Hello,

We sell pool equipment online only, from our own shop and two marketplaces. Our next product is a suction pool cleaner for private pools, run by the pool's own pump, supplied as a complete kit with its hoses and fittings. We expect to sell 30,000 kits a year. Most of our returns are goods cracked in transit or cleaners the owner couldn't get going, so both matter here.

It should clean floor and walls, swallow sand, leaves and grit up to 8 mm, and come upright by itself if tipped. It must not mark a vinyl liner. We need at least 8.5 m of hose reach. Count on 70 litres a minute at 0.3 bar of suction. If the foot blocks, some pumps pull 0.8 bar: nothing may collapse, and the pump must still get water. Owners must be able to tune it to their pump. They will haul it out by the hose, so allow 150 N.

Hose ends must suit the usual 38 mm pool hose. Its male end is 38 mm at the root, tapers to 37 mm and is 26 mm long; the skimmer adaptor has a socket for it. The water is chlorinated or salted, up to 32 °C, in full sun.

For the parcel, the cleaner ready to run must fit 600 x 550 x 450 mm, nothing may be longer than 1.2 m, and the kit may weigh 5 kg without packaging. It must survive a 1 m drop in its carton. The owner should put it together, and later change whatever wears, without tools.

We can pay 40 euros a kit ex works.

We understand that you have milling, turning, sheet metal, welding, plastic and rubber moulding, extrusion, die casting, foam and wire work in house or at regular suppliers, plus the usual catalogue hardware.

Regards,
Product manager, pool range

**Design reasoning**

**What 70 litres a minute can drive**

The pump gives 70 L/min at 0.3 bar, which is 0.00117 m³/s x 30,000 Pa = 35 W in the water. A turbine with gears and wheels could live on that, but it brings shafts, bearings and a gearbox into sandy water, and 40 euros has to cover the hoses too. A hinged flapper that interrupts the flow is cheaper, but its pivot sits where the grit passes. I choose a soft sleeve with a flattened waist. Fast flow lowers the pressure in the waist and shuts it, the stopped water jolts the cleaner forward, and the sleeve springs open again. It has no bearing for grit to spoil, and it can be changed when it tires.

Grit of 8 mm sets the waist. I make its bore 29.6 x 12 mm, an ellipse of 279 mm², so the water runs at 4.2 m/s. That is a velocity head of 8.7 kPa. After losses I expect about 4 kPa to close the wall, which suits 2.5 mm of soft silicone. This is an estimate, and the beat has to be proved in water.

The sleeve closes only if suction also reaches the room round it. So its outlet is pushed on an inner pipe of 30 mm, which stands in a wider outer pipe with a passage round it that narrows to 2 mm at the top. A chamber encloses the sleeve, and an inlet cone with an O-ring closes its lower end. The chamber sees the full 0.8 bar. With a 3.1 mm wall at a mean radius of about 28.5 mm, ABS buckles near 2,200/3.4 x (3.1/28.5)³ = 0.8 MPa, ten times the load.

**Fitting the drive into the parcel**

The drive, swivel and hose spigot end 441 mm up the pipe's axis, which starts 39 mm above the floor. Upright, that is 480 mm, over the 450 allowed. At 30 degrees to the floor the tip lies 382 mm behind the foot's centre; with the disc's 228 mm in front, that is 610 mm, over the 600. I lean it at 48 degrees. The cleaner is then about 543 mm long over the tail fin's rim, 456 mm wide and 379 mm high.

The body is two ASA shells with 2.8 mm walls, split down the middle. A one-piece blown body would save screws, but it couldn't hold the chamber, floats and ballast on moulded ribs. They are ASA because of the sun; the chamber, cone and inner pipe inside are cheaper ABS, though some light reaches the inner pipe through the clear outer one. Eight stainless screws, 3.5 x 13, close the shells, and two ring nuts hoop the barrel at the top. A tongue along the seam and one close-fitting boss locate the halves. The other bosses have 0.4 mm a side, so uneven shrinkage doesn't fight the fit.

**Holding on, and coming upright**

A TPU disc carries suction out over the floor. Its skirt is 3 mm thick, stands on treads 1.5 mm high so that water sweeps in from the rim, and ends in 33 upturned fins that bend into a corner. The disc turns freely in a groove of the foot pad, with 0.8 mm of play in height and 0.6 mm a side. Its 103 mm bore stretches by a fifth over the pad's 124 mm flange, so no fastener is needed. Notches 9 mm high in the pad's sole let the grit in.

I estimate 40 N of hold at full flow, against about 2.3 N of weight in water. Righting comes from foam in the handle's root and in the barrel, with a steel bar low down under the chamber: 24 mm x 50 mm, 22.6 cm³, 181 g. I estimate 0.12 N m of righting moment. The shells flood through a drain in the keel and vent high on the left side, because trapped air would upset this.

Soft pieces cover the edges likely to meet a wall: strips on handle and tail, a bumper on each wing, and a rim on the fin, which reaches 315 mm behind the foot's centre, past the disc. One bumper moulding serves both wings. All these pieces have barbed studs that push in and pull out by hand from outside: a 4.4 mm head in a 3.8 mm hole is squeezed by about a seventh, which I estimate at 35 N a stud.

**The hose must not steer it**

The outer pipe turns on an acetal washer. Suction presses it down with about 0.03 MPa x π x 20.1² = 38 N, so the washer is also the seal. With an assumed friction of 0.15 at 19 mm, turning takes 0.11 N m, or about half a newton from hose lying 0.2 m to one side. Two plain bearings guide the pipe, with 0.3 mm a side: a bush in the hand nut and the barrel's upper neck.

When the owner hauls, an open clip in the pipe's groove catches under the hand nut. The clip bears on about 66 mm², so 150 N gives 2.3 MPa. The nut pulls on the chamber's neck, and the chamber's shoulder sits under the shells' top. All these threads are coarse, 3 or 4 mm in pitch, so that sand doesn't jam them.

A single coiled hose would fit the parcel, but it keeps its curl and drags the cleaner round. Ten straight sections of 1 m lose 26 mm at each joint and reach 9.74 m. The hoses are about half the kit's mass, so they get a cheap plastic, LDPE. The corrugated tube is blow moulded with a 0.9 mm wall. Blowing doesn't hold a bore well enough for a push fit, so the cuffs are injection moulded and spin welded on. A lip in each hose's socket drops into a groove at the spigot's root; the sockets of valve and elbow hold by friction alone. An ASA ring rides on each hose's socket. Drawn back to the collar, it leaves the lip free while the owner joins the hoses; pushed forward onto the flared mouth, it hoops the lip and locks the joint. Two clip-on rubber weights sink the hose near the cleaner.

**A blocked foot**

A fixed bleed hole would waste flow all day. A spring-loaded ring poppet in a branch near the skimmer opens only when it must. The spring has 2 N/mm and is pressed 7.2 mm, so 14.4 N on about 450 mm² opens it at 32 kPa, just over working suction. Screwing the cap home adds 3 mm and gives 45 kPa; a turn out gives 14. That is the owner's tuning. A 45 degree elbow joins the hose to the skimmer.

**Making and assembling**

At 30,000 a year nearly every plastic piece earns an injection mould. Ribs and bosses get 0.5 to 0.75 degrees of draft. The ring nuts and the cap need threaded cores, and the elbow and valve body need slanted ones; that is the price of making each in one piece. The diaphragm is moulded in silicone on two cores that meet in its waist, the weights are pressed round a spring band, the floats are foamed in shut moulds, the ballast is sawn and the valve spring coiled. Screws and three sizes of O-ring are bought. There are no cables.

The chamber, ballast, floats and soft strips go into the right shell. The left shell closes it, and with it the seats round the strips' studs; then come the screws and barrel caps. Washer, clip and hand nut follow through the gap below the barrel. The sleeve on its inner pipe clicks in from below, the outer pipe is pushed in from above, and pad and disc go on last. From the washer on, nothing needs a tool. To change the diaphragm, the owner takes off disc and pad and pulls it down with its pipe.

**Against the brief**

- Size: met, 543 x 456 x 379 mm in 600 x 550 x 450; longest item 1,000 mm against 1,200.
- Mass: met by estimate, 4.5 kg against 5; to be weighed.
- Reach: met, 9.74 m against 8.5.
- 38 mm fit: met; the male ends taper from 38 to 37 mm over 26 mm, and the sockets are 0.1 mm tight a side.
- Grit of 8 mm: the notches pass 9 mm and the waist 12 mm. The skirt rides only 1.5 mm up and must lift over a pebble, so to be tested, leaves too; if it won't, the skirt needs wider openings.
- Floor, walls and righting: to be tested.
- 0.8 bar: the chamber is safe. I estimate 0.85 bar for a warm, aged hose, which is a thin margin; to be tested in the stronger plastic that the haul asks for.
- Water for a blocked pump: I expect about 0.6 bar at 70 L/min; to be tested.
- Tuning: met, 14 to 45 kPa about the working 30.
- Haul of 150 N: missed by the hose's tube. Its ribs, 4.1 mm deep, bend at about 150 x 4.1/(40 x 0.9²) = 19 MPa, and LDPE yields near 10, so it needs a stronger plastic, with its stiffness worked out again. The joints meet it by estimate with the locking rings forward; to be tested. In bearing the clip is safe; its bending between pipe and nut has to be worked out. The lip alone holds an estimated 150 N between two hoses in warm water, with nothing to spare, and parts at about 100 N if the hose is twisted as well. A stiffer latch would be harder to push together, and it already takes about 90 N between hoses and 140 N on the cleaner. A hose that parts in mid-haul can throw the owner off balance at the pool's edge, so the ring hoops the lip. Without it, the socket's 2.4 mm wall and the spigot's 2.7 mm share the give that lets them part. If the spigot has to give it all, that takes 1 + 2.7/2.4 = 2.1 times the force, or about 1.9 after the ring's own stretch: 190 N with a twist. The hold at 150 N, twisted and in warm water, has to be tested, and so has whether the rings stay forward when the owner hauls hand over hand. A joint whose ring is left back still parts at about 100 N, and the instructions have to say so. The hazard stays open until a catch holds the ring forward. Ten rings add to the cost.
- Liner marks and the 1 m drop: to be tested. The carton isn't in the model yet and has to cushion 44 J.
- Chlorine, salt and sun: to be tested, above all on the acetal pieces, both pipes and the weights' spring bands, whose edges show at the mould's seats. Those are 301 steel, which pits in salt water, so they have to be sealed.
- No tools for the owner: met for putting it together and for changing the diaphragm, disc, pad, swivel washer, rubbing strips, wing bumpers and fin rim. The pipe's upper bearing misses it: it's the shells' own neck, and needs a bush that comes out by hand. Held from inside the shells, a worn strip would mean undoing eight screws; the barbed studs come out at an estimated 35 N each, one after another. Whether they stay put when the cleaner rubs along a wall has to be tested.
- Getting it going: not shown. Joints that take 90 to 140 N have to be tried by owners, and the latch eased if they fail.
- 40 euros: not costed. The motorless drive, ABS inside and the shared bumper serve it; the hose's stronger plastic has to be priced.

Where the bulkhead meets the foot flange, and in the valve's crotch, the plastic is 5 to 6 mm thick. I'll look for sink there in the first shots.

design.py (build123d, millimetres) builds the pieces and their assembly, and ends with product, the parts list, where each made piece names the folder of its shop programs. Its other words: bodies: what moves as one, the first standing still; joins: how the copies of a body hold; joints: a tree, each at 0 in the pose drawn; holds_by: the pair that keeps a setting, or hand, or load; stops: copies that meet at the end of a range; springs: their two ends; order: each copy with the way it comes from, and how far; show: about six seconds of the product at work; comes_out: pulls right out; beside: lies by the product; limbs: a latch, tab or flap that bends as part of its piece; yearly: how many are made in a year; spec: the ratings, loads, sizes and flows of such a product; lead: screwed in along its way. Part 1 of 2:

FILE: design.py
"""Suction pool cleaner with a diaphragm drive, and its kit of hoses and fittings."""
import functools
import math

from build123d import *


# The cleaner faces -y and is symmetric about x = 0. The z of a round piece is its station on the leaning axis of the pipe.
LEAN, AXIS_HEIGHT = 48, 39
AXIS = Pos(0, 0, AXIS_HEIGHT) * Rot(LEAN - 90, 0, 0)
PLAY = 0.2  # a side, between mouldings
DRAFT = 0.75  # degrees, on ribs and bosses
END_SLOPE = 0.035  # 2 degrees, on the shells' end faces
SHUT_OFF = 3  # degrees, where one half of a mould shuts on the other

# Standard 38 mm pool hose cuff, male and female. The socket is 0.1 tight, and a lip in its mouth drops into a groove at the spigot's root.
CUFF_R, CUFF_TIP_R, CUFF_LENGTH, CUFF_GRIP = 19, 18.5, 26, 0.1
LATCH_DEEP, LATCH_WIDE, LATCH_RAMP = 0.6, 2.5, 1.2  # on and, with a twist, off with about 100 N; it holds a straight 150 N in warm water

# Moulded threads, coarse for sandy water: 0.3 pitches deep, with flanks of 30 degrees
THREAD_DEPTH, THREAD_CREST, THREAD_FLANK = 0.3, 0.27, 30
NUT_THREAD = dict(root=24.8, pitch=4, start=221.3, turns=1.5)  # radius of the male root; station of the ridge's start
LOWER_THREAD = dict(root=24.8, pitch=4, start=303.5, turns=1.5)
UPPER_THREAD = dict(root=23.3, pitch=3, start=372.8, turns=1.5)
CAP_THREAD = dict(root=21, pitch=4, start=59, turns=2.5)

# Body shells
WALL = 2.8
CORNER_R, ROOT_R = 1.5, 0.8  # inside corners: between walls, and at the roots of ribs and bosses
NECK_AT = 219
TRUNK = [(39, -70), (46, -20), (49, 40), (44.5, 120), (35, NECK_AT)]  # radius, station
FLANGE = [(0, 47), (38, 44), (58, 40), (68, 36), (71, 30)]  # half width, height
FLANGE_UNDER, FLANGE_OVAL, FLANGE_BACK = 26.3, 1.22, 11
FOOT_R, FOOT_LIP_R, FOOT_BOTTOM, FOOT_LIP_TOP, FOOT_LIP_HALF, FOOT_BLEND = 54, 54.9, 17, 19.6, 34, 1.2
KEY_Y, KEY_AT, KEY_R = 9, 23, 2.4  # lugs that key the foot pad
INLET_AT, INLET_HIGH, INLET_HALF = 20.8, 4.5, 22  # relief inlets over the disc
LOW_INLET_AT, LOW_INLET_HIGH, LOW_INLET_HALF = 14.2, 2.6, 8
# Rows of an arm: y and z of its outer ridge, y and z of its inner ridge, half width
HANDLE = [(126, 217, 118, 168, 26), (84, 211, 82, 171, 27), (40, 209, 46, 174, 23), (-5, 200, 9, 172, 19), (-44, 176, -22, 155, 18),
          (-72, 140, -44, 126, 18), (-82, 100, -48, 97, 19), (-77, 62, -41, 66, 22), (-65, 33, -30, 33, 25)]
KEEL = [(50, 39, 22, 92, 24), (105, 40, 75, 88, 21), (152, 45, 117, 91, 18), (200, 69, 156, 105, 17), (240, 112, 191, 136, 16),
        (263, 165, 216, 172, 15), (272, 210, 226, 208, 15), (273, 250, 237, 241, 15), (266, 284, 240, 263, 14), (252, 301, 230, 276, 13)]
KEEL_SKEW = 0.25  # its crest lies toward the outer ridge
FLANGE_BLEND, HANDLE_BLEND, KEEL_BLEND, BARREL_BLEND, TAIL_BLEND, WING_BLEND = 6, 6, 4, 3, 5, 0.8
WING = [(0, 84), (34, 89), (55, 104), (64, 133), (61, 168), (49, 206), (28, 242), (0, 267)]  # x, y
WING_AT, WING_RIM, WING_TOP, WING_UNDER, WING_MIDDLE = 155, 10, 177, 140, 175
BARREL = [(25.5, 289), (33, 332), (23.5, 386)]  # radius, station: one arc over the barrel and both caps
BARREL_FROM, BARREL_TO = 312, 371
LOWER_NECK_AT, UPPER_NECK_AT, LOWER_NECK_BORE_R = 301.5, 379, 22.3  # the caps screw on these necks and hoop the shells
FIN_EDGE = [(298, 246), (310, 276), (291, 307)]  # y, z
FIN_ROOT = [(281, 304), (255, 285), (262, 250)]
FIN_HALF = 4
RIB, BULKHEAD_AT, SADDLE_AT = 1.8, 38.7, 126
LAP_THICK, LAP_HIGH = 1, 1.5  # a tongue runs round the right shell's seam
DRAIN_Y, DRAIN_R, VENT_AT, VENT_R = 115, 4.5, (116, 210), 2  # the body floods through the keel and vents high on the left
BULKHEAD_FRONT, BLEED_AT, BLEED_R = 60, 43, 3  # the nose vents up the handle and through the top of the bulkhead
SCREWS = [(64, 190), (-48, 149), (-60, 70), (112, 62), (190, 92), (222, 130), (250, 200), (256, 258)]  # y, z
BOSS_R, BOSS_NOSE, PILOT_R, SCREW_SEAT, SCREW_HOLE_R, WELL_R, WELL_WALL = 3.8, 1.5, 1.4, 4, 2.1, 3.7, 1.8  # screw holes ISO 273 coarse
DATUM_PLAY, BOSS_PLAY = 0.1, 0.4  # a side: the first boss and the tongue locate the shells, and the other bosses leave room for shrinkage

# Barbed studs hold the rubbing strips, the fin's rim and the wings' bumpers. They push in and pull out by hand from outside, with about 35 N each.
STUD_R, STUD_HEAD_R, STUD_HEAD, STUD_RAMP, STUD_TIP_R = 1.8, 2.2, 4, 0.8, 1
LAND, SEAM_GRIP = 0.5, 1.2  # the strips lie on flat lands; on the seam a barb catches outside the tongue's rebate
HANDLE_STRIP = dict(rows=HANDLE, skew=0, start=(0, 74, 210), end=(0, -80, 114), half=10, high=5, studs=4)
TAIL_STRIP = dict(rows=KEEL, skew=KEEL_SKEW, start=(0, 266, 176), end=(0, 273, 226), half=10, high=5, studs=2)
FIN_RIM_HALF, FIN_RIM_THICK, FIN_STUDS = 6, 5, (0.2, 0.8)
BUMPER_HALF, BUMPER_THICK, BUMPER_FROM_X, BUMPER_STUDS = 6.5, 6, 45, (128, 160, 192, 222)  # studs by their y

# Trim: the cleaner weighs 235 g in water, acting at y = 39, inside its sole; floats and ballast right it about its pipe with 0.12 N m
FLOAT_ENDS, FLOAT_AIRWAY = (30, 102), 3  # y; air from the nose passes over its back
HEAD_FLOAT_FROM, HEAD_FLOAT_TO, HEAD_FLOAT_BORE_R = 315, 368, 21.8
BALLAST_D, BALLAST_LENGTH, BALLAST_UNDER = 24, 50, 46  # it lies under the chamber, against the bulkhead
BALLAST_SADDLES = (-2, 18)  # from its middle
BALLAST = AXIS * Pos(0, BALLAST_UNDER, BULKHEAD_AT + RIB / 2 + 0.3 + BALLAST_LENGTH / 2)

# Chamber and inlet cone
CONE_FROM, CONE_SEAT_R, CONE_PLATE, CONE_R, CONE_FLANGE_AT, CONE_SPIGOT_R, CONE_TO = 16, 20, 3, 27.8, 40, 26.7, 53
CHAMBER_FROM, CHAMBER_BAND_R, CHAMBER_R, CHAMBER_TOP_R, CHAMBER_WALL, CHAMBER_TO = 43, 31.3, 30, 28.5, 3.1, 229
SHOULDER_AT, CHAMBER_NECK_BORE_R = NECK_AT - WALL + 0.1, 22.3
LUG_WIDE, LUG_HIGH, LUG_LONG = 4, 4, 12  # they lie between the shells' saddles and take the nut's torque
NECK_KEY_WIDE, NECK_KEY_HIGH, NECK_KEY_TO = 3, 1.4, 225  # it keeps the locator from turning
O_RING_BORE, O_RING_CORD, GLAND_R, GLAND_DEEP = 53, 2, 28.3, 2.8  # O-ring 53 x 2, squeezed by a fifth

# Diaphragm, inner pipe and locator
SLEEVE_FROM, SLEEVE_TO, SLEEVE_R, SLEEVE_WALL, MOUTH_R = 10, 156, 17.3, 2.5, 24
# At 70 L/min the waist runs at 4.2 m/s, 4 kPa below the room round it, which shuts a wall of 50 Shore A.
WAIST = [(36, SLEEVE_R), (52, 13), (70, 8.5), (86, 8.5), (108, 12), (132, SLEEVE_R)]  # station, half height over the lips
SLEEVE_RIBS, SLEEVE_RIB, SLEEVE_RIB_PITCH, SLEEVE_RIB_FROM = 5, 2, 4.6, 100
LIP_HALF, LIP_SWING = 8, 5.5  # the band of each lip that closes on the other, and its swing in degrees
MOUTH_SQUEEZE, MOUTH_BEAD = 0.5, 1.3
RING_AT, RING_WIDE, RING_R = 144, 7, 19.3
INNER_FROM, INNER_TO, INNER_R, INNER_BORE_R, INNER_WAIST_R, RIDGE_R = 138, 378, 15, 13.2, 12.1, 17
SPIGOT_R = SLEEVE_R - SLEEVE_WALL + 0.6  # the diaphragm is squeezed by a quarter between it and the ring
LOCATOR_FROM, LOCATOR_RIM, LOCATOR_FLANGE, HUB_FROM, HUB_TO, HUB_R = 218, 1.8, 1.5, 224, 228, 17.6
# The inner pipe clicks into the locator's fingers with 7 N and comes out with 45 N; nothing is turned, so the diaphragm stays straight.
FINGERS, FINGER_WIDE, FINGER_THICK, FINGER_TO, PIPE_CATCH = 4, 5, 1.4, 238.6, 0.6
HUB_BORE_R = INNER_R + PIPE_CATCH + PLAY
FINGER_LEAN = (FINGER_TO - 3 - HUB_TO) * math.tan(math.radians(SHUT_OFF))  # inward, as far as the barb; the mould shuts on this slope between the fingers
FINGER_FACE = [(INNER_R + 0.03, FINGER_TO - 0.35), (INNER_R + 0.03, FINGER_TO - 1), (HUB_BORE_R - 0.05 - FINGER_LEAN, FINGER_TO - 3), (HUB_BORE_R - 0.05, HUB_TO)]

# Swivel
THRUST_R, THRUST_THICK, SWIVEL_FLOAT, SWIVEL_PLAY = 24.2, 1.8, 0.4, 0.3
THRUST_AT = CHAMBER_TO + LOCATOR_FLANGE
DOG_AT, DOG_LONG, DOG_WIDE, DOG_HIGH = 20.6, 1.6, 3, 1  # they key the washer to the locator
PIPE_FROM = THRUST_AT + THRUST_THICK
PIPE_R, PIPE_NECK_R, PIPE_BEAD_R, PIPE_BEAD_AT, PIPE_TO = 21, 18.7, 20.35, 398, 441
PIPE_WAIST_R, PIPE_WAIST_FROM, PIPE_WAIST_TO = 20.3, 303, 364  # inside the barrel
PIPE_BORE = [(18.3, PIPE_FROM), (17, 380), (15.7, 390), (15.6, 400), (16, PIPE_TO)]
# An open ring in a groove is the pipe's flange: with the nut run back it is pulled off, and the pipe comes out through the barrel
CLIP_AT, CLIP_THICK, CLIP_CATCH, CLIP_R, CLIP_SKIRT_R, CLIP_MOUTH = 234.3, 2.9, 0.75, 24.1, 22.2, 34
NUT_SIDE = [(35, NECK_AT), (33.4, 229), (27.6, 241)]
NUT_LIP_AT, NUT_LIP_R = CLIP_AT + CLIP_THICK + SWIVEL_FLOAT, 22.6
BUSH_R, BUSH_HIGH = 27.5, 4
BUSH_BARB, BUSH_BARB_AT = 0.35, 239.3
LOCK_BORE, SMALL_CORD, SMALL_GLAND, SMALL_GLAND_WIDE = 56, 1.5, 1.2, 2  # O-ring 56 x 1.5, squeezed by a fifth under the nut, which it locks
LOCK_AT = NECK_AT + END_SLOPE * (NUT_SIDE[0][0] - (LOCK_BORE + SMALL_CORD) / 2) + SMALL_GLAND / 2
GROOVES, GROOVE_WIDE, CAP_GROOVE_WIDE, CAP_LAND = 36, 2.4, 2, 1.2

# Foot pad and disc
PAD_R, PAD_BORE_R, PAD_GROOVE_R, SOLE, GROOVE_TOP, PAD_TOP = 61, 45, 51, 9, 13.4, 26.6
SOLE_R, SOLE_WIDE, SOLE_NOTCHES, SOLE_NOTCH_WIDE, REAR_NOTCH_WIDE = 58, 4.5, 8, 20, 36  # the notches pass 9 mm gravel
GATE_POCKET_WIDE, GATE_POCKET_DEEP = 14, 1  # under the rear of the shells' seam, for the stubs of their gates
DISC_THICK, DISC_BORE_R, DISC_HUB_R, DISC_HUB_UNDER, DISC_HUB_THICK, DISC_FLAT_R = 3, 51.6, 64, SOLE + 0.4, 3.6, 112
# Treads carry the skirt, so that water sweeps in from the rim; at 70 L/min the disc holds with about 40 N
TREAD_HIGH, TREAD_WIDE, TREAD_FROM, TREAD_TO = 1.5, 3, 118, 170
FINS, NOTCH_R, KNEE_R, TIP_R, TIP_HIGH, FIN_WIDE, FIN_THICK = 33, 173, 200, 228, 22, 5.5, 4.5
DISC_HOLES = [(76, 6, 0), (97, 3.5, 1.5), (114, 4, 0), (124, 4, 1.5), (147, 4, -0.5), (147, 4, 0.5)]  # radius, diameter, fin pitches round; 11 of each
DISC_TURN = -153

# Hose: a corrugated tube with moulded cuffs. It bends with 0.07 N m2, and bears 0.85 bar of vacuum when warm and crept.
HOSE_LENGTH, HOSE_COLLAR_R, HOSE_COLLAR, SOCKET_R = 1000, 23, 21, 21
# A ring rides on each hose's socket. Pushed forward onto the flare of the mouth, it hoops the lip, and the joint holds about 190 N with a twist.
SOCKET_FLARE, FLARE_TO = 0.3, 5.8
LOCK_RING_R, LOCK_RING_RIM, LOCK_RING_LONG = 22.8, 4, 10
HOSE_CREST_R, HOSE_RIBS = 22.5, 171
HOSE_WALL, HOSE_END_R, HOSE_LAP, HOSE_STOP, CUFF_BORE_R = 0.9, 20.5, 8.5, 9, 16.2  # its ends are spin welded into the cuffs, up to a stop that ends the collar
HOSE_RIB = [(18.4, -1.9), (21.8, -1.6), (HOSE_CREST_R, -0.75), (HOSE_CREST_R, 0.75), (21.8, 1.6), (18.4, 1.9)]
HOSE_RIB_INSIDE = [(17.5, -1.65), (18.2, -1), (21.6, -0.7), (21.6, 0.7), (18.2, 1), (17.5, 1.65)]
RIBS_FROM = CUFF_LENGTH + HOSE_COLLAR
CUFF_TO = RIBS_FROM - HOSE_STOP
HOSE_TURN, HOSE_FRONT = -9.6, 253
HOSES_BELOW, HOSES_ABOVE = (-510, -520, -530, -535, -543, -505), (-515, -525, -530, -539)  # where their male ends lie

# Hose weight and elbow
WEIGHT_R, WEIGHT_END_R, WEIGHT_LENGTH, WEIGHT_GAP = 31.5, 25, 34, 30
WEIGHT_RIB_R, WEIGHT_RIB_WIDE = 20.3, 1.6  # a rib lies between two of the hose's
# A band of spring steel in the rubber grips with 10 N and opens with 50 N. In water the whole weighs 30 g and sinks 1.4 m of hose
BAND_R, BAND_THICK, BAND_WIDE, BAND_ANGLE, BAND_SEATS = 24, 1, 24, 270, (-100, 0, 100)
ELBOW_ANGLE, ELBOW_SOCKET, ELBOW_SPIGOT, ELBOW_R, MITRE_R = 45, 62, 44, 22.5, 21
SOCKET_END_R = 17.6
ELBOW_TURN = Rot(0, 0, ELBOW_ANGLE)

# Regulator valve: its run lies along x, and the z of its inner pieces is the station on the branch.
# Pool water enters the branch's slots and stands in a ring duct under the poppet. Too much suction lifts the poppet, and the water runs down the middle tube.
VALVE_LENGTH, VALVE_R, BRANCH_ROOT, BRANCH_ANGLE = 118, 21.7, 74, 45
VALVE_BORE_R, VALVE_WAIST_AT, VALVE_LAND = 15.8, 100, 8
BRANCH = Pos(BRANCH_ROOT, 0, 0) * Rot(0, 0, 90 - BRANCH_ANGLE) * Rot(-90, 0, 0)
BRANCH_R, BRANCH_TO = CAP_THREAD["root"], 71
SLOT_X, SLOT_AT, SLOT_LONG, SLOT_WIDE, EYE_X, EYE_AT, EYE_R = 12.3, 29, 22, 6, 8, 50, 2.5
BRANCH_KNEE_R, BRANCH_BLEND, SLOT_RIM_R = 20, 1, 0.6  # where the branch narrows, at its root, and on the rims of the slots that leave it at a slant
DUCT_CORNER_R, CAP_CORNER_R = 0.9, 1
UNDER_SLOTS, UNDER_SLOT_AT, UNDER_SLOT_WIDE = (-7, 2), 43, 6.5
BRANCH_BORE_R, BRANCH_NECK_R, BRANCH_NECK_TO = 17.45, 20.15, 92.5
SEAT_AT, DUCT_R, TUBE_R, TUBE_BORE_R = 62, 16.3, 12.2, 10.4
SEAL_BORE, SEAL_AT, SEAL_ROOT_R = 38, 82, 19.15  # O-ring 38 x 1.5, squeezed by a fifth; its friction keeps the cap's setting
CAP_FROM, CAP_STEP, CAP_TO, CAP_R, CAP_GRIP_R = 60, 76, 98, 24.5, 22.3
CAP_WALL, CAP_BORE_R, CAP_SPIGOT = 2.5, 20.42, 3
POPPET_R, POPPET_THICK, POPPET_SKIRT, POPPET_LIFT = 16.9, 2.5, 1.7, 7  # 2.5 mm of lift pass 70 L/min, which holds a blocked foot to 0.6 bar
# 2 N/mm on 450 mm2: it opens at 32 kPa, at 45 with the cap home and at 14 a turn out, and is slack a turn before the cap comes off
SPRING_D, SPRING_WIRE, SPRING_COILS, SPRING_FREE = 28, 2, 4, 38.2
SPRING_FITTED = CAP_TO - CAP_WALL - SEAT_AT - POPPET_THICK

SQUARE_TO_AXIS = Plane(origin=(0, 0, 0), x_dir=(0, -1, 0), z_dir=(-1, 0, 0))  # half a turn about z from here lies at x > 0
ALONG_X = Rot(0, 90, 0)
ON_AXIS = (Align.CENTER, Align.CENTER, Align.MIN)


def slope(degrees):
    return math.tan(math.radians(degrees))


def barrel_r(station):
    arc = Edge.make_three_point_arc(*BARREL)
    return arc.arc_center.X + math.sqrt(arc.radius ** 2 - (station - arc.arc_center.Y) ** 2)


def barrel_arc(start, end, wall=0.0):
    return [(barrel_r(s) - wall, s) for s in (start, (start + end) / 2, end)]


def turned(profile, half=False):
    """A body of revolution about z from its corners (radius, z), or its half at x > 0."""
    with BuildPart() as body:
        with BuildSketch(SQUARE_TO_AXIS):
            Polygon(*profile, align=None)
        revolve(axis=Axis.Z, revolution_arc=180 if half else 360)
    return body.part


def pin(radius, start, end, grow=DRAFT):
    """A drafted round pin along z with that radius at its start; it widens toward its end, or narrows if grow is negative."""
    return turned([(0, start), (radius, start), (radius + abs(end - start) * slope(grow), end), (0, end)])


def crest_r(thread):
    return thread["root"] + THREAD_DEPTH * thread["pitch"]


def ridges(thread, play=0.0):
    """A right-hand thread in half turns, each to one side of x = 0; with play, its groove in the nut, which runs a turn further each way."""
    pitch, crest, root, further = thread["pitch"], crest_r(thread) + play, thread["root"] - 0.3, 2 if play else 0
    half = THREAD_CREST * pitch / 2 + 0.7 * play
    foot = half + (crest - root) * slope(THREAD_FLANK)
    with BuildPart() as ridge:
        with BuildSketch(Plane.XZ):
            Polygon((root, -foot), (crest, -half), (crest, half), (root, foot), align=None)
        sweep(path=Edge.make_helix(pitch, pitch / 2, crest), is_frenet=True)
    return [Pos(0, 0, thread["start"] + k * pitch / 2) * Rot(0, 0, 90 + 180 * k) * ridge.part for k in range(-further, round(2 * thread["turns"]) + further)]


def threaded_bore(thread, mouth, end, beyond):
    """The room in a nut: a lead-in at its mouth, the thread as far as end."""
    way, minor, mouth_r = math.copysign(1, end - mouth), thread["root"] + PLAY, crest_r(thread) + PLAY + 0.1
    outside = mouth - way * 3 * thread["pitch"]
    with BuildPart() as room:
        add(turned([(0, outside), (mouth_r, outside), (mouth_r, mouth + way * 0.4), (minor, mouth + way * (0.4 + mouth_r - minor)), (minor, end), (0, end)]))
        add(ridges(thread, PLAY))
        split(bisect_by=Plane((0, 0, end - way * 0.3), z_dir=(0, 0, -way)))
        add(turned([(0, end - way * 0.3), (minor, end - way * 0.3), *beyond, (0, beyond[-1][1])]))
    return room.part


def across(y, z):
    """The place on the parting plane whose z points into the left shell."""
    return Pos(0, y, z) * Rot(0, 90, 0)


def off_seam(edges, by=0.01):
    """Those of a left half's edges that stand off the parting plane, the longest first."""
    return edges.filter_by(lambda edge: (edge @ 0.5).X > by).sort_by(SortBy.LENGTH, reverse=True)


# ---------------------------------------------------------------- the body's skin

def arm(rows, wall=0.0, skew=0.0):
    """The left half of an arm, lofted through egg-shaped sections; with wall, the room inside it."""
    turns, outlines = [k * math.pi / 8 for k in range(9)], []
    for outer_y, outer_z, inner_y, inner_z, half in rows:
        outer, inner = Vector(0, outer_y, outer_z), Vector(0, inner_y, inner_z)
        inward, deep, wide = (inner - outer).normalized(), (inner - outer).length / 2 - wall, half - wall
        points = [(outer + inner) / 2 - inward * deep * (math.cos(t) + skew * math.sin(t) ** 2) + Vector(round(wide * math.sin(t), 9), 0, 0) for t in turns]
        ends = [Vector(way * wide, 0, 0) + inward * wide * END_SLOPE for way in (1, -1)]
        outlines.append(Wire([Edge.make_spline(points, ends, parameters=turns, scale=False), Edge.make_line(points[-1], points[0])]))
    return Solid.make_loft(outlines)


def trunk(wall):
    with BuildPart() as half:
        with BuildSketch(SQUARE_TO_AXIS) as profile:
            with BuildLine():
                side = Spline([(r - wall, s) for r, s in TRUNK[:-1]] + [(TRUNK[-1][0] - wall, NECK_AT - wall)])
                Polyline(side @ 1, (0, NECK_AT - wall + END_SLOPE * (side @ 1).X), (0, TRUNK[0][1]), side @ 0)
            make_face()
            if wall:
                fillet(profile.vertices().sort_by_distance(side @ 1)[0], CORNER_R)
        revolve(axis=Axis.Z, revolution_arc=180)
    return (AXIS * half.part).split(Plane.XY.offset(FLANGE[-1][1] + 2), Keep.TOP)


def flange(wall):
    normals = ((0, 1), (0, 1), (0.2, 1), (0.6, 0.8), (1, -0.3))
    with BuildPart() as half:
        with BuildSketch(SQUARE_TO_AXIS):
            with BuildLine():
                crown = Spline([(r - wall * out, z - wall * up) for (r, z), (out, up) in zip(FLANGE, normals)], tangents=[(1, -END_SLOPE), (0, -1)])
                Polyline(crown @ 1, ((crown @ 1).X, FLANGE_UNDER - 1), (0, FLANGE_UNDER - 1), crown @ 0)
            make_face()
        revolve(axis=Axis.Z, revolution_arc=180)
        scale(by=(1, FLANGE_OVAL, 1), about=(0, 0, 0))
        split(bisect_by=Plane((0, 0, FLANGE_UNDER + wall), z_dir=(-slope(DRAFT), 0, 1)))
        if wall:
            fillet(off_seam(half.faces().sort_by(Axis.Z)[0].edges()), CORNER_R)
    return Pos(0, FLANGE_BACK, 0) * half.part


def barrel(wall):
    side = barrel_arc(BARREL_FROM + wall, BARREL_TO - wall, wall)
    with BuildPart() as half:
        with BuildSketch(SQUARE_TO_AXIS) as profile:
            with BuildLine():
                ThreePointArc(side)
                Polyline(side[2], (0, side[2][1] + END_SLOPE * side[2][0]), (0, side[0][1] - END_SLOPE * side[0][0]), side[0])
            make_face()
            if wall:
                fillet(profile.vertices().sort_by(Axis.X)[-2:], CORNER_R)
        revolve(axis=Axis.Z, revolution_arc=180)
    return AXIS * half.part


def barrel_neck(thread, seam, end):
    way, root = math.copysign(1, end - seam), thread["root"]
    return AXIS * turned([(0, seam - way), (root, seam - way), (root, end - way * 0.5), (root - 0.5, end), (0, end + way * END_SLOPE * root)], half=True)


def wing_edge(height, inset=0.0, wide=1.0, long=1.0):
    """The left wing's outline at a height, drawn in by inset and then narrowed and shortened."""
    edge = Edge.make_spline([(x, y, 0) for x, y in WING], [(1, 0.08, 0), (-1, 0.45, 0)])
    points = [edge @ (k / 12) + (edge % (k / 12)).cross(Vector(0, 0, -1)) * inset for k in range(13)]
    points = [Vector(p.X * wide if 0 < k < 12 else 0, WING_MIDDLE + (p.Y - WING_MIDDLE) * long, height) for k, p in enumerate(points)]
    return Edge.make_spline(points, parameters=list(range(13)))


def wing(wall):
    levels = [(WING_UNDER + wall, 0.1, 0.8), (WING_AT - WING_RIM / 2 + wall, 1, 1), (WING_AT + WING_RIM / 2 - wall, 1, 1), (WING_TOP - wall, 0.1, 0.75)]
    edges = [wing_edge(z, wall, wide, long) for z, wide, long in levels]
    half = Solid.make_loft([Wire([e, Edge.make_line(e @ 1, e @ 0)]) for e in edges], ruled=True)
    return half.fillet(CORNER_R, off_seam(half.edges()).sort_by(Axis.X)[-2:]) if wall else half


def fin():
    with BuildPart() as plate:
        with BuildSketch(Plane.YZ):
            with BuildLine():
                ThreePointArc(FIN_EDGE)
                Polyline(FIN_EDGE[2], *FIN_ROOT, FIN_EDGE[0])
            make_face()
        extrude(amount=FIN_HALF, dir=(1, 0, 0), taper=2)
    return plate.part


def foot_lip(play=0.0):
    """The barb on the left of the foot; with play, its seat in the pad."""
    with BuildPart() as lip:
        add(turned([(FOOT_R - 1, FOOT_BOTTOM + 0.5), (FOOT_R + play, FOOT_BOTTOM + 0.5 - play), (FOOT_LIP_R + play, FOOT_LIP_TOP - 0.8),
                    (FOOT_LIP_R + play, FOOT_LIP_TOP + play), (FOOT_R - 1, FOOT_LIP_TOP + play)], half=True))
        Box(3 * FOOT_R, 2 * (FOOT_LIP_HALF + 3 * play), 3 * FOOT_LIP_TOP, mode=Mode.INTERSECT)
    return lip.part


def foot():
    """The neck under the flange, with the barb and the lugs that hold the pad."""
    with BuildPart() as neck:
        add(turned([(0, FOOT_BOTTOM - END_SLOPE * FOOT_R), (FOOT_R, FOOT_BOTTOM), (FOOT_R, FLANGE_UNDER + 1.5), (0, FLANGE_UNDER + 1.5)], half=True))
        add(foot_lip())
        with Locations([across(y, KEY_AT) for y in (-KEY_Y, KEY_Y)]):
            add(pin(KEY_R, FOOT_R + 1.5, FOOT_R - 2))
    return neck.part


@functools.cache
def skin(wall=0.0):
    """The left half of the body as one solid; with wall, the room inside it."""
    blended = [(flange(wall), FLANGE_BLEND), (arm(HANDLE, wall), HANDLE_BLEND), (arm(KEEL, wall, KEEL_SKEW), KEEL_BLEND), (barrel(wall), BARREL_BLEND)]
    with BuildPart() as half:
        add(trunk(wall))
        for part, radius in blended:
            add(part)
            fillet(off_seam(half.edges(Select.NEW)), radius + 0.8 * wall)
        add(wing(wall))
        wing_root = off_seam(half.edges(Select.NEW))
        tail_root = wing_root.filter_by(lambda edge: (edge @ 0.5).Y > WING_MIDDLE and (edge @ 0.5).Z > WING_AT)
        fillet(tail_root, TAIL_BLEND + 0.8 * wall)
        if not wall:
            fillet([edge for edge in wing_root if edge not in tail_root], WING_BLEND)
            add(foot())
            fillet(off_seam(half.edges(Select.NEW)), FOOT_BLEND)
            add([fin(), barrel_neck(LOWER_THREAD, BARREL_FROM, LOWER_NECK_AT), barrel_neck(UPPER_THREAD, BARREL_TO, UPPER_NECK_AT)])
            add([strip_land(HANDLE_STRIP), strip_land(TAIL_STRIP)])
    return half.part


# ---------------------------------------------------------------- rubbing strips

def stud(grip):
    """A barbed stud that points down z from the face that its strip or bumper lies on."""
    barb, tip = -grip - STUD_RAMP, -grip - STUD_HEAD
    return turned([(0, 3), (STUD_R, 3), (STUD_R, -grip), (STUD_HEAD_R, barb), (STUD_HEAD_R, barb - 0.4), (STUD_TIP_R, tip), (0, tip)])


def stud_seat():
    """Half of a stud's seat in the shells' seam."""
    hole_r, room_r, end = STUD_R + 0.1, STUD_HEAD_R + PLAY, -SEAM_GRIP - STUD_HEAD - PLAY
    return turned([(0, 2), (hole_r, 2), (hole_r, -SEAM_GRIP), (room_r, -SEAM_GRIP), (room_r, end), (0, end)], half=True)


def on_ridge(ridge, at, inside):
    """The plane at a place on a ridge in the parting plane, its z pointing out of the body."""
    out = (ridge % at).cross(Vector(1, 0, 0))
    return Plane(ridge @ at, x_dir=(1, 0, 0), z_dir=out if out.dot(ridge @ at - Vector(inside)) > 0 else -out)


def strip_places(strip, fractions):
    ridge = arm(strip["rows"], 0, strip["skew"]).edges().sort_by_distance(strip["start"])[0]
    start, end = (ridge.param_at_point(ridge.closest_points(strip[key])[0]) for key in ("start", "end"))
    return [on_ridge(ridge, start + (end - start) * f, (AXIS * Pos(0, 0, SADDLE_AT)).position) for f in fractions]


def strip_studs(strip):
    return strip_places(strip, [0.14 + 0.72 * k / (strip["studs"] - 1) for k in range(strip["studs"])])


def fin_studs():
    ridge = Edge.make_three_point_arc(*[(0, y, z) for y, z in FIN_EDGE])
    return [on_ridge(ridge, f, ridge.arc_center) for f in FIN_STUDS]


def bumper_studs():
    """The place of each stud on the wing's rim, and the wall that it has to pass there."""
    edge, studs = wing_edge(WING_AT), []
    for y in BUMPER_STUDS:
        point = edge.intersect(Plane.XZ.offset(-y)).vertices()[0].center()
        along = edge.tangent_at(point)
        studs.append((Pos(point) * Rot(0, 90, 0), (WALL + STUD_HEAD_R * abs(along.X)) / along.Y + PLAY))
    return studs


def along_strip(strip, outline):
    """A loft along the left half of a strip's ridge; outline gives the section's edges for a half width and a height. Its ends have draft."""
    sections = [(0, 0.7, 1), (0.07, 0.92, 0), (0.2, 1, 0), (0.35, 1, 0), (0.5, 1, 0), (0.65, 1, 0), (0.8, 1, 0), (0.93, 0.95, 0), (1, 0.85, -1)]  # place, size, draft
    places = strip_places(strip, [f for f, _, _ in sections])
    onward = math.copysign(2 * DRAFT, places[0].y_dir.dot(places[1].origin - places[0].origin))
    return Solid.make_loft([place.location * Rot(0, 0, onward * draft) * Wire(outline(strip["half"] * size, strip["high"] * size))
                            for place, (_, size, draft) in zip(places, sections)])


def strip_land(strip):
    def outline(half, _):
        return Wire.make_polygon([(0, 0, LAND), (half - 1.5, 0, LAND - half * slope(DRAFT)), (half - 1.5, 0, -half), (0, 0, -half)]).edges()
    return along_strip(strip, outline)


def rubbing_strip(strip):
    def outline(half, high):
        heel, toe, crest = (0, 0, LAND), (half, 0, LAND + half * slope(DRAFT)), (0, 0, high)
        crown = Edge.make_spline([toe, (0.72 * half, 0, 0.74 * high), crest], [(0, 0, 1), (-1, 0, END_SLOPE)])
        return [Edge.make_line(heel, toe), crown, Edge.make_line(crest, heel)]
    with BuildPart() as part:
        add(along_strip(strip, outline))
        mirror(about=Plane.YZ)
        with Locations(strip_studs(strip)):
            add(stud(SEAM_GRIP))
    return part.part


def make_handle_strip():
    return rubbing_strip(HANDLE_STRIP)


def make_tail_strip():
    return rubbing_strip(TAIL_STRIP)


def bumper_section(half, thick):
    """A rounded bumper on a flat back: x points out of the body."""
    with BuildSketch() as section:
        Rectangle(thick, 2 * half, align=(Align.MIN, Align.CENTER))
        fillet(section.vertices().group_by(Axis.X)[-1], thick - 1.5)
    return section.sketch


def make_wing_bumper():
    edge = wing_edge(WING_AT)
    path = edge.trim(edge.param_at_point(edge.intersect(Plane.YZ.offset(BUMPER_FROM_X)).vertices().sort_by(Axis.Y)[0].center()), 0.995)
    with BuildPart() as bumper:
        with BuildSketch(Plane(path @ 0, x_dir=(path % 0).cross(Vector(0, 0, 1)), z_dir=path % 0)):
            add(bumper_section(BUMPER_HALF, BUMPER_THICK))
        sweep(path=path)
        for place, grip in bumper_studs():
            add(place * stud(grip))
    return bumper.part


def make_fin_rim():
    ridge = Edge.make_three_point_arc(*[(0, y, z) for y, z in FIN_EDGE])
    with BuildPart() as rim:
        with BuildSketch(Plane(ridge @ 0, x_dir=on_ridge(ridge, 0, ridge.arc_center).z_dir, z_dir=ridge % 0)):
            add(bumper_section(FIN_RIM_HALF, FIN_RIM_THICK))
        sweep(path=ridge)
        with Locations(fin_studs()):
            add(stud(SEAM_GRIP))
    return rim.part


# ---------------------------------------------------------------- shells

def rib(place, width):
    """A drafted rib that stands square to z of its place, from the parting plane out to the skin."""
    with BuildPart() as plate:
        with BuildSketch(Plane.YZ.offset(-1)):
            Rectangle(width, RIB)
        extrude(amount=FLANGE[-1][0], taper=-0.55)
    return place * plate.part


def saddle(place, width, radius):
    """A rib with a half-round seat."""
    return rib(place, width).cut(place * Solid.make_cylinder(radius, 10, Plane.XY.offset(-5)))


def half_bore(*side):
    """A mouth from its corners (radius, z), from the room to just past the wall. Beyond that it tapers and ends on a slope, where the mould shuts."""
    (radius, end), start = side[-1], side[0][1]
    way = math.copysign(1, end - start)
    bore = turned([(0, start), *side, (0.7 * radius, end + way * radius), (0, end + way * radius)], half=True)
    return bore.split(Plane((radius, 0, end + way * 0.5), z_dir=(-slope(SHUT_OFF), 0, -way)))


def chamber_r(station):
    return CHAMBER_R + (CHAMBER_TOP_R - CHAMBER_R) * (station - CONE_TO) / (SHOULDER_AT - CONE_TO)


@functools.cache
def skin_height(y, z):
    """How far the skin stands off the parting plane."""
    return max(point.X for point, _ in skin().find_intersection_points(Axis((0, y, z), (1, 0, 0))))


def seam_studs():
    return [place.location for place in strip_studs(HANDLE_STRIP) + strip_studs(TAIL_STRIP) + fin_studs()]


@functools.cache
def mouths():
    """What opens a shell's wall along the seam: the foot, its inlet, the bores on the pipe's axis, the drain and the studs' seats."""
    neck_r, bearing_r = NUT_THREAD["root"] + PLAY, PIPE_R + SWIVEL_PLAY
    foot_r = FOOT_R - WALL
    bores = [[(neck_r, NECK_AT - WALL - 1), (neck_r, NECK_AT + 0.7)], [(LOWER_NECK_BORE_R, BARREL_FROM + WALL + 1), (LOWER_NECK_BORE_R, LOWER_NECK_AT - 0.5)],
             [(bearing_r, BARREL_TO - WALL - 1), (bearing_r, UPPER_NECK_AT - 0.5), (bearing_r + 0.6, UPPER_NECK_AT + 0.2), (bearing_r + 0.6, UPPER_NECK_AT + 0.5)]]
    with BuildPart() as inlet:  # behind the pad's inlet; the diaphragm is drawn out past it
        with BuildSketch(Plane.YZ):
            with Locations((-FOOT_R + 2, INLET_AT + INLET_HIGH / 2 + 1)):
                Rectangle(16, INLET_HIGH + 5, align=(Align.CENTER, Align.MAX))
        extrude(amount=INLET_HALF, taper=SHUT_OFF)
    return [half_bore((foot_r, FLANGE_UNDER + WALL + 1.5), (foot_r, FOOT_BOTTOM - 0.3)), inlet.part, *[AXIS * half_bore(*side) for side in bores],
            Pos(0, DRAIN_Y, 0) * half_bore((DRAIN_R, KEEL[1][1] + 2 * WALL), (DRAIN_R, KEEL[1][1] - 2)), *[place * stud_seat() for place in seam_studs()]]


@functools.cache
def ribbed_room():
    """The room in a shell, less its ribs, with the mouths that open from it."""
    bulkhead = AXIS * Pos(0, 0, BULKHEAD_AT)
    bleed = bulkhead * Pos(0, -BLEED_AT, 0) * turned([(0, -2 * RIB), (BLEED_R, -2 * RIB), (BLEED_R, 2 * RIB), (0, 2 * RIB)], half=True)
    chamber_saddle = saddle(AXIS * Pos(0, 0, SADDLE_AT), 96, chamber_r(SADDLE_AT) + PLAY)
    ribs = [saddle(bulkhead, 300, CONE_R + PLAY).split(Plane(bulkhead * Pos(0, -BULKHEAD_FRONT, 0) * Rot(-90, 0, 0))),
            chamber_saddle.split(Plane.YZ.offset(LUG_WIDE / 2 + PLAY), Keep.TOP), rib(BALLAST * Pos(0, 0, BALLAST_LENGTH / 2 + RIB / 2 + 0.3), 14)]
    ribs += [saddle(BALLAST * Pos(0, 0, at), BALLAST_D + 5, BALLAST_D / 2 + 0.1) for at in BALLAST_SADDLES]
    with BuildPart() as room:
        add(skin(WALL))
        for plate in ribs:
            add(plate, mode=Mode.SUBTRACT)
            fillet(off_seam(room.edges(Select.NEW), LUG_WIDE), ROOT_R)
        add([bleed, *mouths()])
    return room.part


def grown(wire, face, grow):
    """An outline of a face at x = 0, moved out of the face by grow, with mitred corners."""
    edges, moved = list(wire.edges().sort_by(wire)), []
    edges = [edge if after.distance_to(edge @ 1) < 0.01 else edge.reversed() for edge, after in zip(edges, edges[1:] + edges)]  # head to tail
    side = Vector(-1 if face.is_inside(edges[0] @ 0.5 + (edges[0] % 0.5).cross(Vector(0.1, 0, 0))) else 1, 0, 0)
    corners = [edge @ 0 + (before % 1 + edge % 0).cross(side) * grow / (1 + (before % 1).dot(edge % 0)) for before, edge in zip(edges[-1:] + edges, edges)]
    for edge, start, end in zip(edges, corners, corners[1:] + corners):
        steps = int(4 * edge.length ** 0.4)
        clear = [k / steps for k in range(1, steps) if min(k, steps - k) / steps * edge.length > 2.7 * abs(grow)]  # of the mitres
        between = [edge @ at + (edge % at).cross(side) * grow for at in clear]
        moved.append(Edge.make_line(start, end) if edge.geom_type == GeomType.LINE else Edge.make_spline([start, *between, end], [edge % 0, edge % 1], scale=False))
    return Wire(moved)


def seam_face(half, grow):
    """The face of a half at x = 0, grown all round."""
    face = max((f for f in half.faces().filter_by(Plane.YZ) if abs(f.center().X) < 0.01), key=lambda f: f.area)
    return Face(grown(face.outer_wire(), face, grow), [grown(hole, face, grow) for hole in face.inner_wires()])


def tongue():
    band = seam_face(skin(WALL), PLAY + LAP_THICK).cut(seam_face(skin(WALL), PLAY), *[seam_face(mouth, 0.3) for mouth in mouths()])
    return [Solid.extrude(face, (-LAP_HIGH, 0, 0)) for face in band.faces()]


def rebate():
    band = seam_face(skin(WALL), PLAY + LAP_THICK + 0.15).cut(seam_face(skin(WALL), -0.5))
    return [Solid.extrude(face, (LAP_HIGH + PLAY, 0, 0)) for face in band.faces()]


def nose(radius, long):
    """The chamfered end of a boss, which stands past the seam."""
    return turned([(0, 0), (radius, 0), (radius, 0.5 - long), (radius - 0.5, -long), (0, -long)])


def bumper_holes():
    return [place * pin(STUD_R + 0.1, -grip - 0.5, 3) for place, grip in bumper_studs()]


def shell_features(left):
    """Of a shell that lies at x > 0: its bosses, the holes that its core forms, and those that its cavity forms."""
    bosses, cored, sunk = [], [], bumper_holes()
    for k, (y, z) in enumerate(SCREWS):
        place, top, socket_r = across(y, z), skin_height(y, z), BOSS_R + (BOSS_PLAY if k else DATUM_PLAY)
        if left:
            bosses.append(place * pin(WELL_R + WELL_WALL, 0, top + 5))
            cored.append(place * turned([(0, 0), (BOSS_R + 0.5, 0), (socket_r, 0.4), (socket_r, BOSS_NOSE), (0, BOSS_NOSE)]))
            sunk.append(place * turned([(0, BOSS_NOSE), (SCREW_HOLE_R, BOSS_NOSE), (SCREW_HOLE_R, SCREW_SEAT), (WELL_R, SCREW_SEAT),
                                        (WELL_R + 0.4, top + 5), (0, top + 5)]))
        else:
            bosses.append(place * pin(BOSS_R, 0, top + 5))
            cored.append(place * pin(PILOT_R, -BOSS_NOSE, top - WALL, -0.5))
    if left:
        sunk.append(across(*VENT_AT) * pin(VENT_R, skin_height(*VENT_AT) - 3 * WALL, skin_height(*VENT_AT) + 5))
    return bosses, cored, sunk


def shell_room(left):
    """The room round a shell's bosses, the left one's with its rebate."""
    ribbed, bosses = ribbed_room(), shell_features(left)[0]
    with BuildPart() as room:
        add(ribbed)
        add(bosses, mode=Mode.SUBTRACT)
        fillet(off_seam(room.edges(Select.NEW)), ROOT_R)
    return room.part.fuse(*rebate()) if left else room.part


def past_seam():
    """What of the right shell enters the left one and locates it: the ends of its bosses, and its tongue."""
    return [*[across(y, z) * nose(BOSS_R, BOSS_NOSE) for y, z in SCREWS], *tongue()]


def neck_threads(left):
    """A shell's share of the threads on the barrel's necks, laid at x > 0."""
    share = [AXIS * ridge for thread in (LOWER_THREAD, UPPER_THREAD) for ridge in ridges(thread) if (ridge.center().X > 0) == left]
    return share if left else [ridge.mirror(Plane.YZ) for ridge in share]


def shell(left):
    _, cored, sunk = shell_features(left)
    outside, room, threads, standing = skin(), shell_room(left), neck_threads(left), [] if left else past_seam()
    with BuildPart() as half:
        add(outside)
        add(room, mode=Mode.SUBTRACT)
        add(threads + standing)
        add(cored, mode=Mode.SUBTRACT)
        add(sunk, mode=Mode.SUBTRACT)
    return half.part


def make_left_shell():
    return shell(left=True)


def make_right_shell():
    return shell(left=False).mirror(Plane.YZ)


def make_float():
    rows = [(outer_y, outer_z - FLOAT_AIRWAY, *rest) for outer_y, outer_z, *rest in HANDLE[:5]]
    with BuildPart() as block:
        add(arm(rows, WALL + 0.6))
        for y, way in zip(FLOAT_ENDS, (1, -1)):
            split(bisect_by=Plane((0, y, 0), z_dir=(-END_SLOPE, way, 0)))
        split(bisect_by=Plane(AXIS * Pos(0, -CHAMBER_R - 0.5, 0) * Rot(0, 0, -1) * Rot(90, 0, 0)))  # it lies over the chamber
        add(across(*SCREWS[0]) * pin(WELL_R + WELL_WALL + 0.1, -1, FLANGE[1][0], 1), mode=Mode.SUBTRACT)  # and sits on a boss
        mirror(about=Plane.YZ)
    return block.part


def make_head_float():
    side = barrel_arc(HEAD_FLOAT_FROM, HEAD_FLOAT_TO, WALL + 0.15)
    with BuildPart() as ring:
        with BuildSketch(Plane.XZ) as profile:
            with BuildLine():
                ThreePointArc(side)
                Polyline(side[2], (HEAD_FLOAT_BORE_R, HEAD_FLOAT_TO), (HEAD_FLOAT_BORE_R + 0.6, HEAD_FLOAT_FROM), side[0])
            make_face()
            fillet(profile.vertices().sort_by(Axis.X)[-2:], CORNER_R)
        revolve(axis=Axis.Z)
    return ring.part


def make_ballast():
    with BuildPart() as bar:
        Cylinder(BALLAST_D / 2, BALLAST_LENGTH)
    return bar.part


def make_screw():
    with BuildPart() as screw:
        with BuildSketch(Plane.XZ):
            Polygon((0, -13), (0.35, -13), (1.75, -10.2), (1.75, 0), (3.3, 0), (3.3, 1.7), (2.25, 2.9), (0, 2.9), align=None)
        revolve(axis=Axis.Z)
        with Locations((0, 0, 2.9)), PolarLocations(0, 2, angular_range=180):
            Box(3.6, 0.8, 3, mode=Mode.SUBTRACT)
    return screw.part


# ---------------------------------------------------------------- the drive: chamber, diaphragm, inner pipe

def make_inlet_cone():
    with BuildPart() as cone:
        with BuildSketch(Plane.XZ):
            Polygon((CONE_SEAT_R, CONE_FROM), (MOUTH_R + 1, CONE_FROM), (CONE_R - 0.1, CONE_FLANGE_AT - 5), (CONE_R, CONE_FLANGE_AT),
                    (CHAMBER_BAND_R, CONE_FLANGE_AT), (CHAMBER_BAND_R, CHAMBER_FROM), (CONE_SPIGOT_R, CHAMBER_FROM), (CONE_SPIGOT_R - 0.1, CONE_TO - 1),
                    (CONE_SPIGOT_R - 0.7, CONE_TO), (CONE_SPIGOT_R - 1.8, CONE_TO), (CONE_SPIGOT_R - 2, CONE_FLANGE_AT - 5),
                    (MOUTH_R - 1.5, CONE_FROM + CONE_PLATE), (CONE_SEAT_R, CONE_FROM + CONE_PLATE), align=None)
        revolve(axis=Axis.Z)
    return cone.part


def o_ring(bore, cord):
    with BuildPart() as ring:
        Torus((bore + cord) / 2, cord / 2)
    return ring.part


def make_o_ring():
    return o_ring(O_RING_BORE, O_RING_CORD)


def make_nut_o_ring():
    return o_ring(LOCK_BORE, SMALL_CORD)

def make_cap_o_ring():
    return o_ring(SEAL_BORE, SMALL_CORD)


def chamber_blank():
    bore_top, neck_r = SHOULDER_AT - CHAMBER_WALL, NUT_THREAD["root"]
    with BuildPart() as chamber:
        with BuildSketch(Plane.XZ):
            Polygon((GLAND_R + 0.4, CHAMBER_FROM), (CHAMBER_BAND_R, CHAMBER_FROM), (CHAMBER_BAND_R, CONE_TO - 4), (CHAMBER_R, CONE_TO),
                    (CHAMBER_TOP_R, SHOULDER_AT), (neck_r, SHOULDER_AT), (neck_r, CHAMBER_TO - 0.4), (neck_r - 0.4, CHAMBER_TO),
                    (CHAMBER_NECK_BORE_R + 0.15, CHAMBER_TO), (CHAMBER_NECK_BORE_R, bore_top + 1), (CHAMBER_TOP_R - CHAMBER_WALL, bore_top - 2),
                    (CHAMBER_R - CHAMBER_WALL, CHAMBER_FROM + GLAND_DEEP), (GLAND_R, CHAMBER_FROM + GLAND_DEEP), (GLAND_R, CHAMBER_FROM + 0.4), align=None)
        revolve(axis=Axis.Z)
        with Locations([(0, way * (chamber_r(SADDLE_AT) + LUG_HIGH / 2 - 0.5), SADDLE_AT) for way in (-1, 1)]):
            Box(LUG_WIDE, LUG_HIGH + 1, LUG_LONG)
        with BuildSketch(Plane.XY.offset(bore_top + 1)):
            with Locations((0, -CHAMBER_NECK_BORE_R)):
                Rectangle(NECK_KEY_WIDE, 2 * NECK_KEY_HIGH)
        extrude(amount=NECK_KEY_TO - bore_top - 1, taper=DRAFT)
    return chamber.part


def make_chamber():
    with BuildPart() as chamber:
        add(chamber_blank())
        add(ridges(NUT_THREAD))
    return chamber.part


def waist(wall):
    """The flattened length of the diaphragm, between its round ends; with wall, its bore."""
    with BuildPart() as lips:
        for station, half in WAIST:
            with BuildSketch(Plane.XY.offset(station)):
                Ellipse(SLEEVE_R - wall, half - wall)
        loft(ruled=True)
    return lips.part


def make_diaphragm():
    rim, groove_top, neck_r, bead_r = RING_R - 0.3, CONE_FROM + CONE_PLATE, CONE_SEAT_R + MOUTH_SQUEEZE, CONE_SEAT_R + MOUTH_BEAD
    with BuildPart() as sleeve:
        with BuildSketch(Plane.XZ):
            Polygon((0, SLEEVE_FROM), (MOUTH_R - 1, SLEEVE_FROM), (MOUTH_R, SLEEVE_FROM + 1.5), (MOUTH_R, CONE_FROM), (neck_r, CONE_FROM),
                    (neck_r, groove_top), (bead_r, groove_top), (bead_r, groove_top + 1.5),
                    (SLEEVE_R + 1, groove_top + 6), (SLEEVE_R, WAIST[0][0]), (0, WAIST[0][0]), align=None)
            Polygon((0, WAIST[-1][0]), (SLEEVE_R, WAIST[-1][0]), (rim, RING_AT - 3), (rim, RING_AT), (SLEEVE_R, RING_AT), (SLEEVE_R, RING_AT + RING_WIDE),
                    (rim - 0.8, RING_AT + RING_WIDE), (rim - 0.8, SLEEVE_TO - 2), (SLEEVE_R, SLEEVE_TO), (0, SLEEVE_TO), align=None)
        revolve(axis=Axis.Z)
        add(waist(0))
        for k in range(SLEEVE_RIBS):  # they keep the outlet end from folding into the pipe
            x = (k - (SLEEVE_RIBS - 1) / 2) * SLEEVE_RIB_PITCH
            high = math.sqrt((SLEEVE_R + 1) ** 2 - x ** 2)
            with BuildSketch(Plane.YZ.offset(x)):
                Polygon((-4, SLEEVE_RIB_FROM - 8), (4, SLEEVE_RIB_FROM - 8), (high, SLEEVE_RIB_FROM + 6), (high, RING_AT - 4), (-high, RING_AT - 4),
                        (-high, SLEEVE_RIB_FROM + 6), align=None)
            extrude(amount=SLEEVE_RIB / 2, both=True)
        add(sleeve_bore(), mode=Mode.SUBTRACT)
    return sleeve.part


def sleeve_bore():
    bore = SLEEVE_R - SLEEVE_WALL
    with BuildPart() as room:
        with BuildSketch(Plane.XZ):
            with BuildLine():
                trumpet = ThreePointArc((MOUTH_R - 3.5, SLEEVE_FROM), (bore + 1.8, CONE_FROM + 3), (bore, WAIST[0][0] - 3))
                Polyline(trumpet @ 1, (bore, WAIST[0][0]), (0, WAIST[0][0]), (0, SLEEVE_FROM), trumpet @ 0)
            make_face()
            Polygon((0, WAIST[-1][0]), (bore, WAIST[-1][0]), (bore, SLEEVE_TO), (0, SLEEVE_TO), align=None)
        revolve(axis=Axis.Z)
        add(waist(SLEEVE_WALL))
    return room.part


def make_retaining_ring():
    with BuildPart() as ring:
        with BuildSketch(Plane.XZ):
            Polygon((SLEEVE_R + 0.5, RING_AT), (RING_R, RING_AT), (RING_R - 0.1, RING_AT + RING_WIDE), (SLEEVE_R, RING_AT + RING_WIDE),
                    (SLEEVE_R + 0.06, RING_AT + 0.6), align=None)
        revolve(axis=Axis.Z)
    return ring.part


INNER_BORE = [(INNER_BORE_R, INNER_FROM), (INNER_WAIST_R, (INNER_FROM + INNER_TO) / 2), (INNER_BORE_R, INNER_TO)]


def make_inner_pipe():
    catch_r, collar_r, seat = INNER_R + PIPE_CATCH, RIDGE_R - 0.3, HUB_FROM + HUB_BORE_R  # the collar lies in the locator's funnel, where z = seat - radius
    with BuildPart() as pipe:
        with BuildSketch(Plane.XZ):
            Polygon(*INNER_BORE[::-1], (INNER_R - 0.6, INNER_FROM), (SPIGOT_R + 0.3, INNER_FROM + 3), (SPIGOT_R, INNER_FROM + 4), (SPIGOT_R, SLEEVE_TO),
                    (RIDGE_R, SLEEVE_TO), (RIDGE_R, SLEEVE_TO + 2), (INNER_R, SLEEVE_TO + 2.5), (INNER_R, HUB_FROM - 2.5), (collar_r, HUB_FROM - 2),
                    (collar_r, seat - collar_r), (catch_r, seat - catch_r), (catch_r, HUB_TO - 1), (INNER_R, HUB_TO + 1),
                    (INNER_R, FINGER_TO - 0.3), (catch_r, FINGER_TO + 0.05), (catch_r, FINGER_TO + 1), (INNER_R, FINGER_TO + 3),
                    (INNER_R, INNER_TO - 2), (INNER_R - 1, INNER_TO), align=None)
        revolve(axis=Axis.Z)
    return pipe.part


def dogs(play=0.0):
    """The lugs under the thrust washer; with play, their notches in the locator."""
    with BuildPart() as lugs:
        with Locations((0, 0, THRUST_AT)), PolarLocations(DOG_AT, 2):
            Box(DOG_LONG + 2 * play, DOG_WIDE + 2 * play, DOG_HIGH + play, align=(Align.CENTER, Align.CENTER, Align.MAX))
    return lugs.part


def finger():
    """A sprung finger on the locator's hub; its barb lies under the inner pipe's bead."""
    back_r = HUB_BORE_R + FINGER_THICK
    with BuildPart() as leaf:
        with BuildSketch(Plane.XZ):
            Polygon(*FINGER_FACE, (back_r, HUB_TO), (back_r - FINGER_LEAN - 0.15, FINGER_TO), (INNER_R + PIPE_CATCH, FINGER_TO), align=None)
        revolve(axis=Axis.Z)
        with BuildSketch(Plane.XY.offset(HUB_TO)):
            with Locations((HUB_BORE_R, 0)):
                Rectangle(3 * FINGER_THICK, FINGER_WIDE)
        extrude(amount=FINGER_TO - HUB_TO + 1, taper=DRAFT, mode=Mode.INTERSECT)
    return leaf.part


def key_way():
    """The notch in the locator's rim that takes the chamber's key."""
    with BuildPart() as notch:
        with BuildSketch(Plane.XY.offset(LOCATOR_FROM)):
            with Locations((0, 1 - CHAMBER_NECK_BORE_R)):
                Rectangle(NECK_KEY_WIDE + 4 * PLAY, 3.4)
        extrude(amount=NECK_KEY_TO + 0.5 - LOCATOR_FROM, taper=SHUT_OFF)
    return notch.part


def make_locator():
    rim, funnel_r = CHAMBER_NECK_BORE_R - 0.05, HUB_BORE_R + HUB_FROM - LOCATOR_FROM
    with BuildPart() as locator:
        with BuildSketch(Plane.XZ):
            Polygon((rim - LOCATOR_RIM, LOCATOR_FROM + 0.7), (rim - 0.6, LOCATOR_FROM + 0.7), (rim - 0.12, LOCATOR_FROM + 1.5), (rim, CHAMBER_TO),
                    (THRUST_R, CHAMBER_TO), (THRUST_R, THRUST_AT), (rim - LOCATOR_RIM + 0.12, THRUST_AT), align=None)
            Polygon((HUB_BORE_R, HUB_FROM - 1), (HUB_R, HUB_FROM - 1), (HUB_R - 0.06, HUB_TO), (HUB_BORE_R - 0.05, HUB_TO), (HUB_BORE_R, HUB_FROM), align=None)
        revolve(axis=Axis.Z)
        with BuildSketch(Plane.XY.offset(LOCATOR_FROM + 1)):  # webs; suction passes between them
            with PolarLocations((HUB_R + rim - LOCATOR_RIM) / 2, FINGERS, start_angle=45):
                Rectangle(rim - HUB_R - 0.6, RIB)
        extrude(amount=HUB_TO - LOCATOR_FROM - 2, taper=DRAFT)
        add(turned([(0, LOCATOR_FROM), (funnel_r, LOCATOR_FROM), (HUB_BORE_R, HUB_FROM), (0, HUB_FROM)]), mode=Mode.SUBTRACT)  # a funnel finds the pipe
        with PolarLocations(0, FINGERS):
            add(finger())
        add([key_way(), dogs(0.15)], mode=Mode.SUBTRACT)
    return locator.part


# ---------------------------------------------------------------- swivel

def make_thrust_washer():
    bore = PIPE_BORE[0][0]
    with BuildPart() as washer:
        with BuildSketch(Plane.XZ):
            Polygon((bore + 0.4, THRUST_AT), (THRUST_R, THRUST_AT), (THRUST_R, PIPE_FROM - 0.4), (THRUST_R - 0.4, PIPE_FROM), (bore, PIPE_FROM),
                    (bore, THRUST_AT + 0.4), align=None)
        revolve(axis=Axis.Z)
        add(dogs())
    return washer.part


def cuff_r(depth):
    """The standard taper, at a depth from the spigot's root or the socket's mouth."""
    return CUFF_R + (CUFF_TIP_R - CUFF_R) * depth / CUFF_LENGTH


def spigot_side(root, tip):
    """A male cuff from its root to its tip, with the groove for the socket's lip."""
    way, long, ramp = math.copysign(1, tip - root), abs(tip - root), LATCH_WIDE + LATCH_RAMP
    side = [(CUFF_R - LATCH_DEEP, 0), (CUFF_R - LATCH_DEEP, LATCH_WIDE), (cuff_r(ramp), ramp), (cuff_r(long - 1.5), long - 1.5), (cuff_r(long) - 0.6, long)]
    return [(r, root + way * depth) for r, depth in side]


def make_outer_pipe():
    groove_r, groove_from, groove_to = PIPE_R - CLIP_CATCH - 0.15, CLIP_AT - PLAY, CLIP_AT + CLIP_THICK + PLAY
    with BuildPart() as pipe:
        with BuildSketch(Plane.XZ):
            Polygon(*PIPE_BORE[::-1], (groove_r, PIPE_FROM), (PIPE_R, PIPE_FROM + 1.2), (PIPE_R, groove_from), (groove_r, groove_from), (groove_r, groove_to),
                    (PIPE_R, groove_to + 0.5), (PIPE_R, PIPE_WAIST_FROM - 5), (PIPE_WAIST_R, PIPE_WAIST_FROM), (PIPE_WAIST_R, PIPE_WAIST_TO),
                    (PIPE_R, BARREL_TO - WALL), (PIPE_R, UPPER_NECK_AT + 1), (PIPE_BEAD_R, UPPER_NECK_AT + 4), (PIPE_BEAD_R, BARREL[-1][1] + 1),
                    (PIPE_NECK_R, BARREL[-1][1] + 3), (PIPE_NECK_R, PIPE_BEAD_AT - 1), (PIPE_BEAD_R, PIPE_BEAD_AT), (PIPE_BEAD_R, PIPE_BEAD_AT + 3),
                    *spigot_side(PIPE_BEAD_AT + 3, PIPE_TO), align=None)
        revolve(axis=Axis.Z)
    return pipe.part


def clip_mouth():
    with BuildPart() as gap:
        with BuildSketch(Plane.XY.offset(PIPE_FROM)):
            Polygon((0, 0), (-CLIP_MOUTH, -CLIP_MOUTH * 0.65), (0, -2 * CLIP_R), (CLIP_MOUTH, -CLIP_MOUTH * 0.65), align=None)
        extrude(amount=NUT_LIP_AT - PIPE_FROM, taper=-SHUT_OFF)
    return gap.part
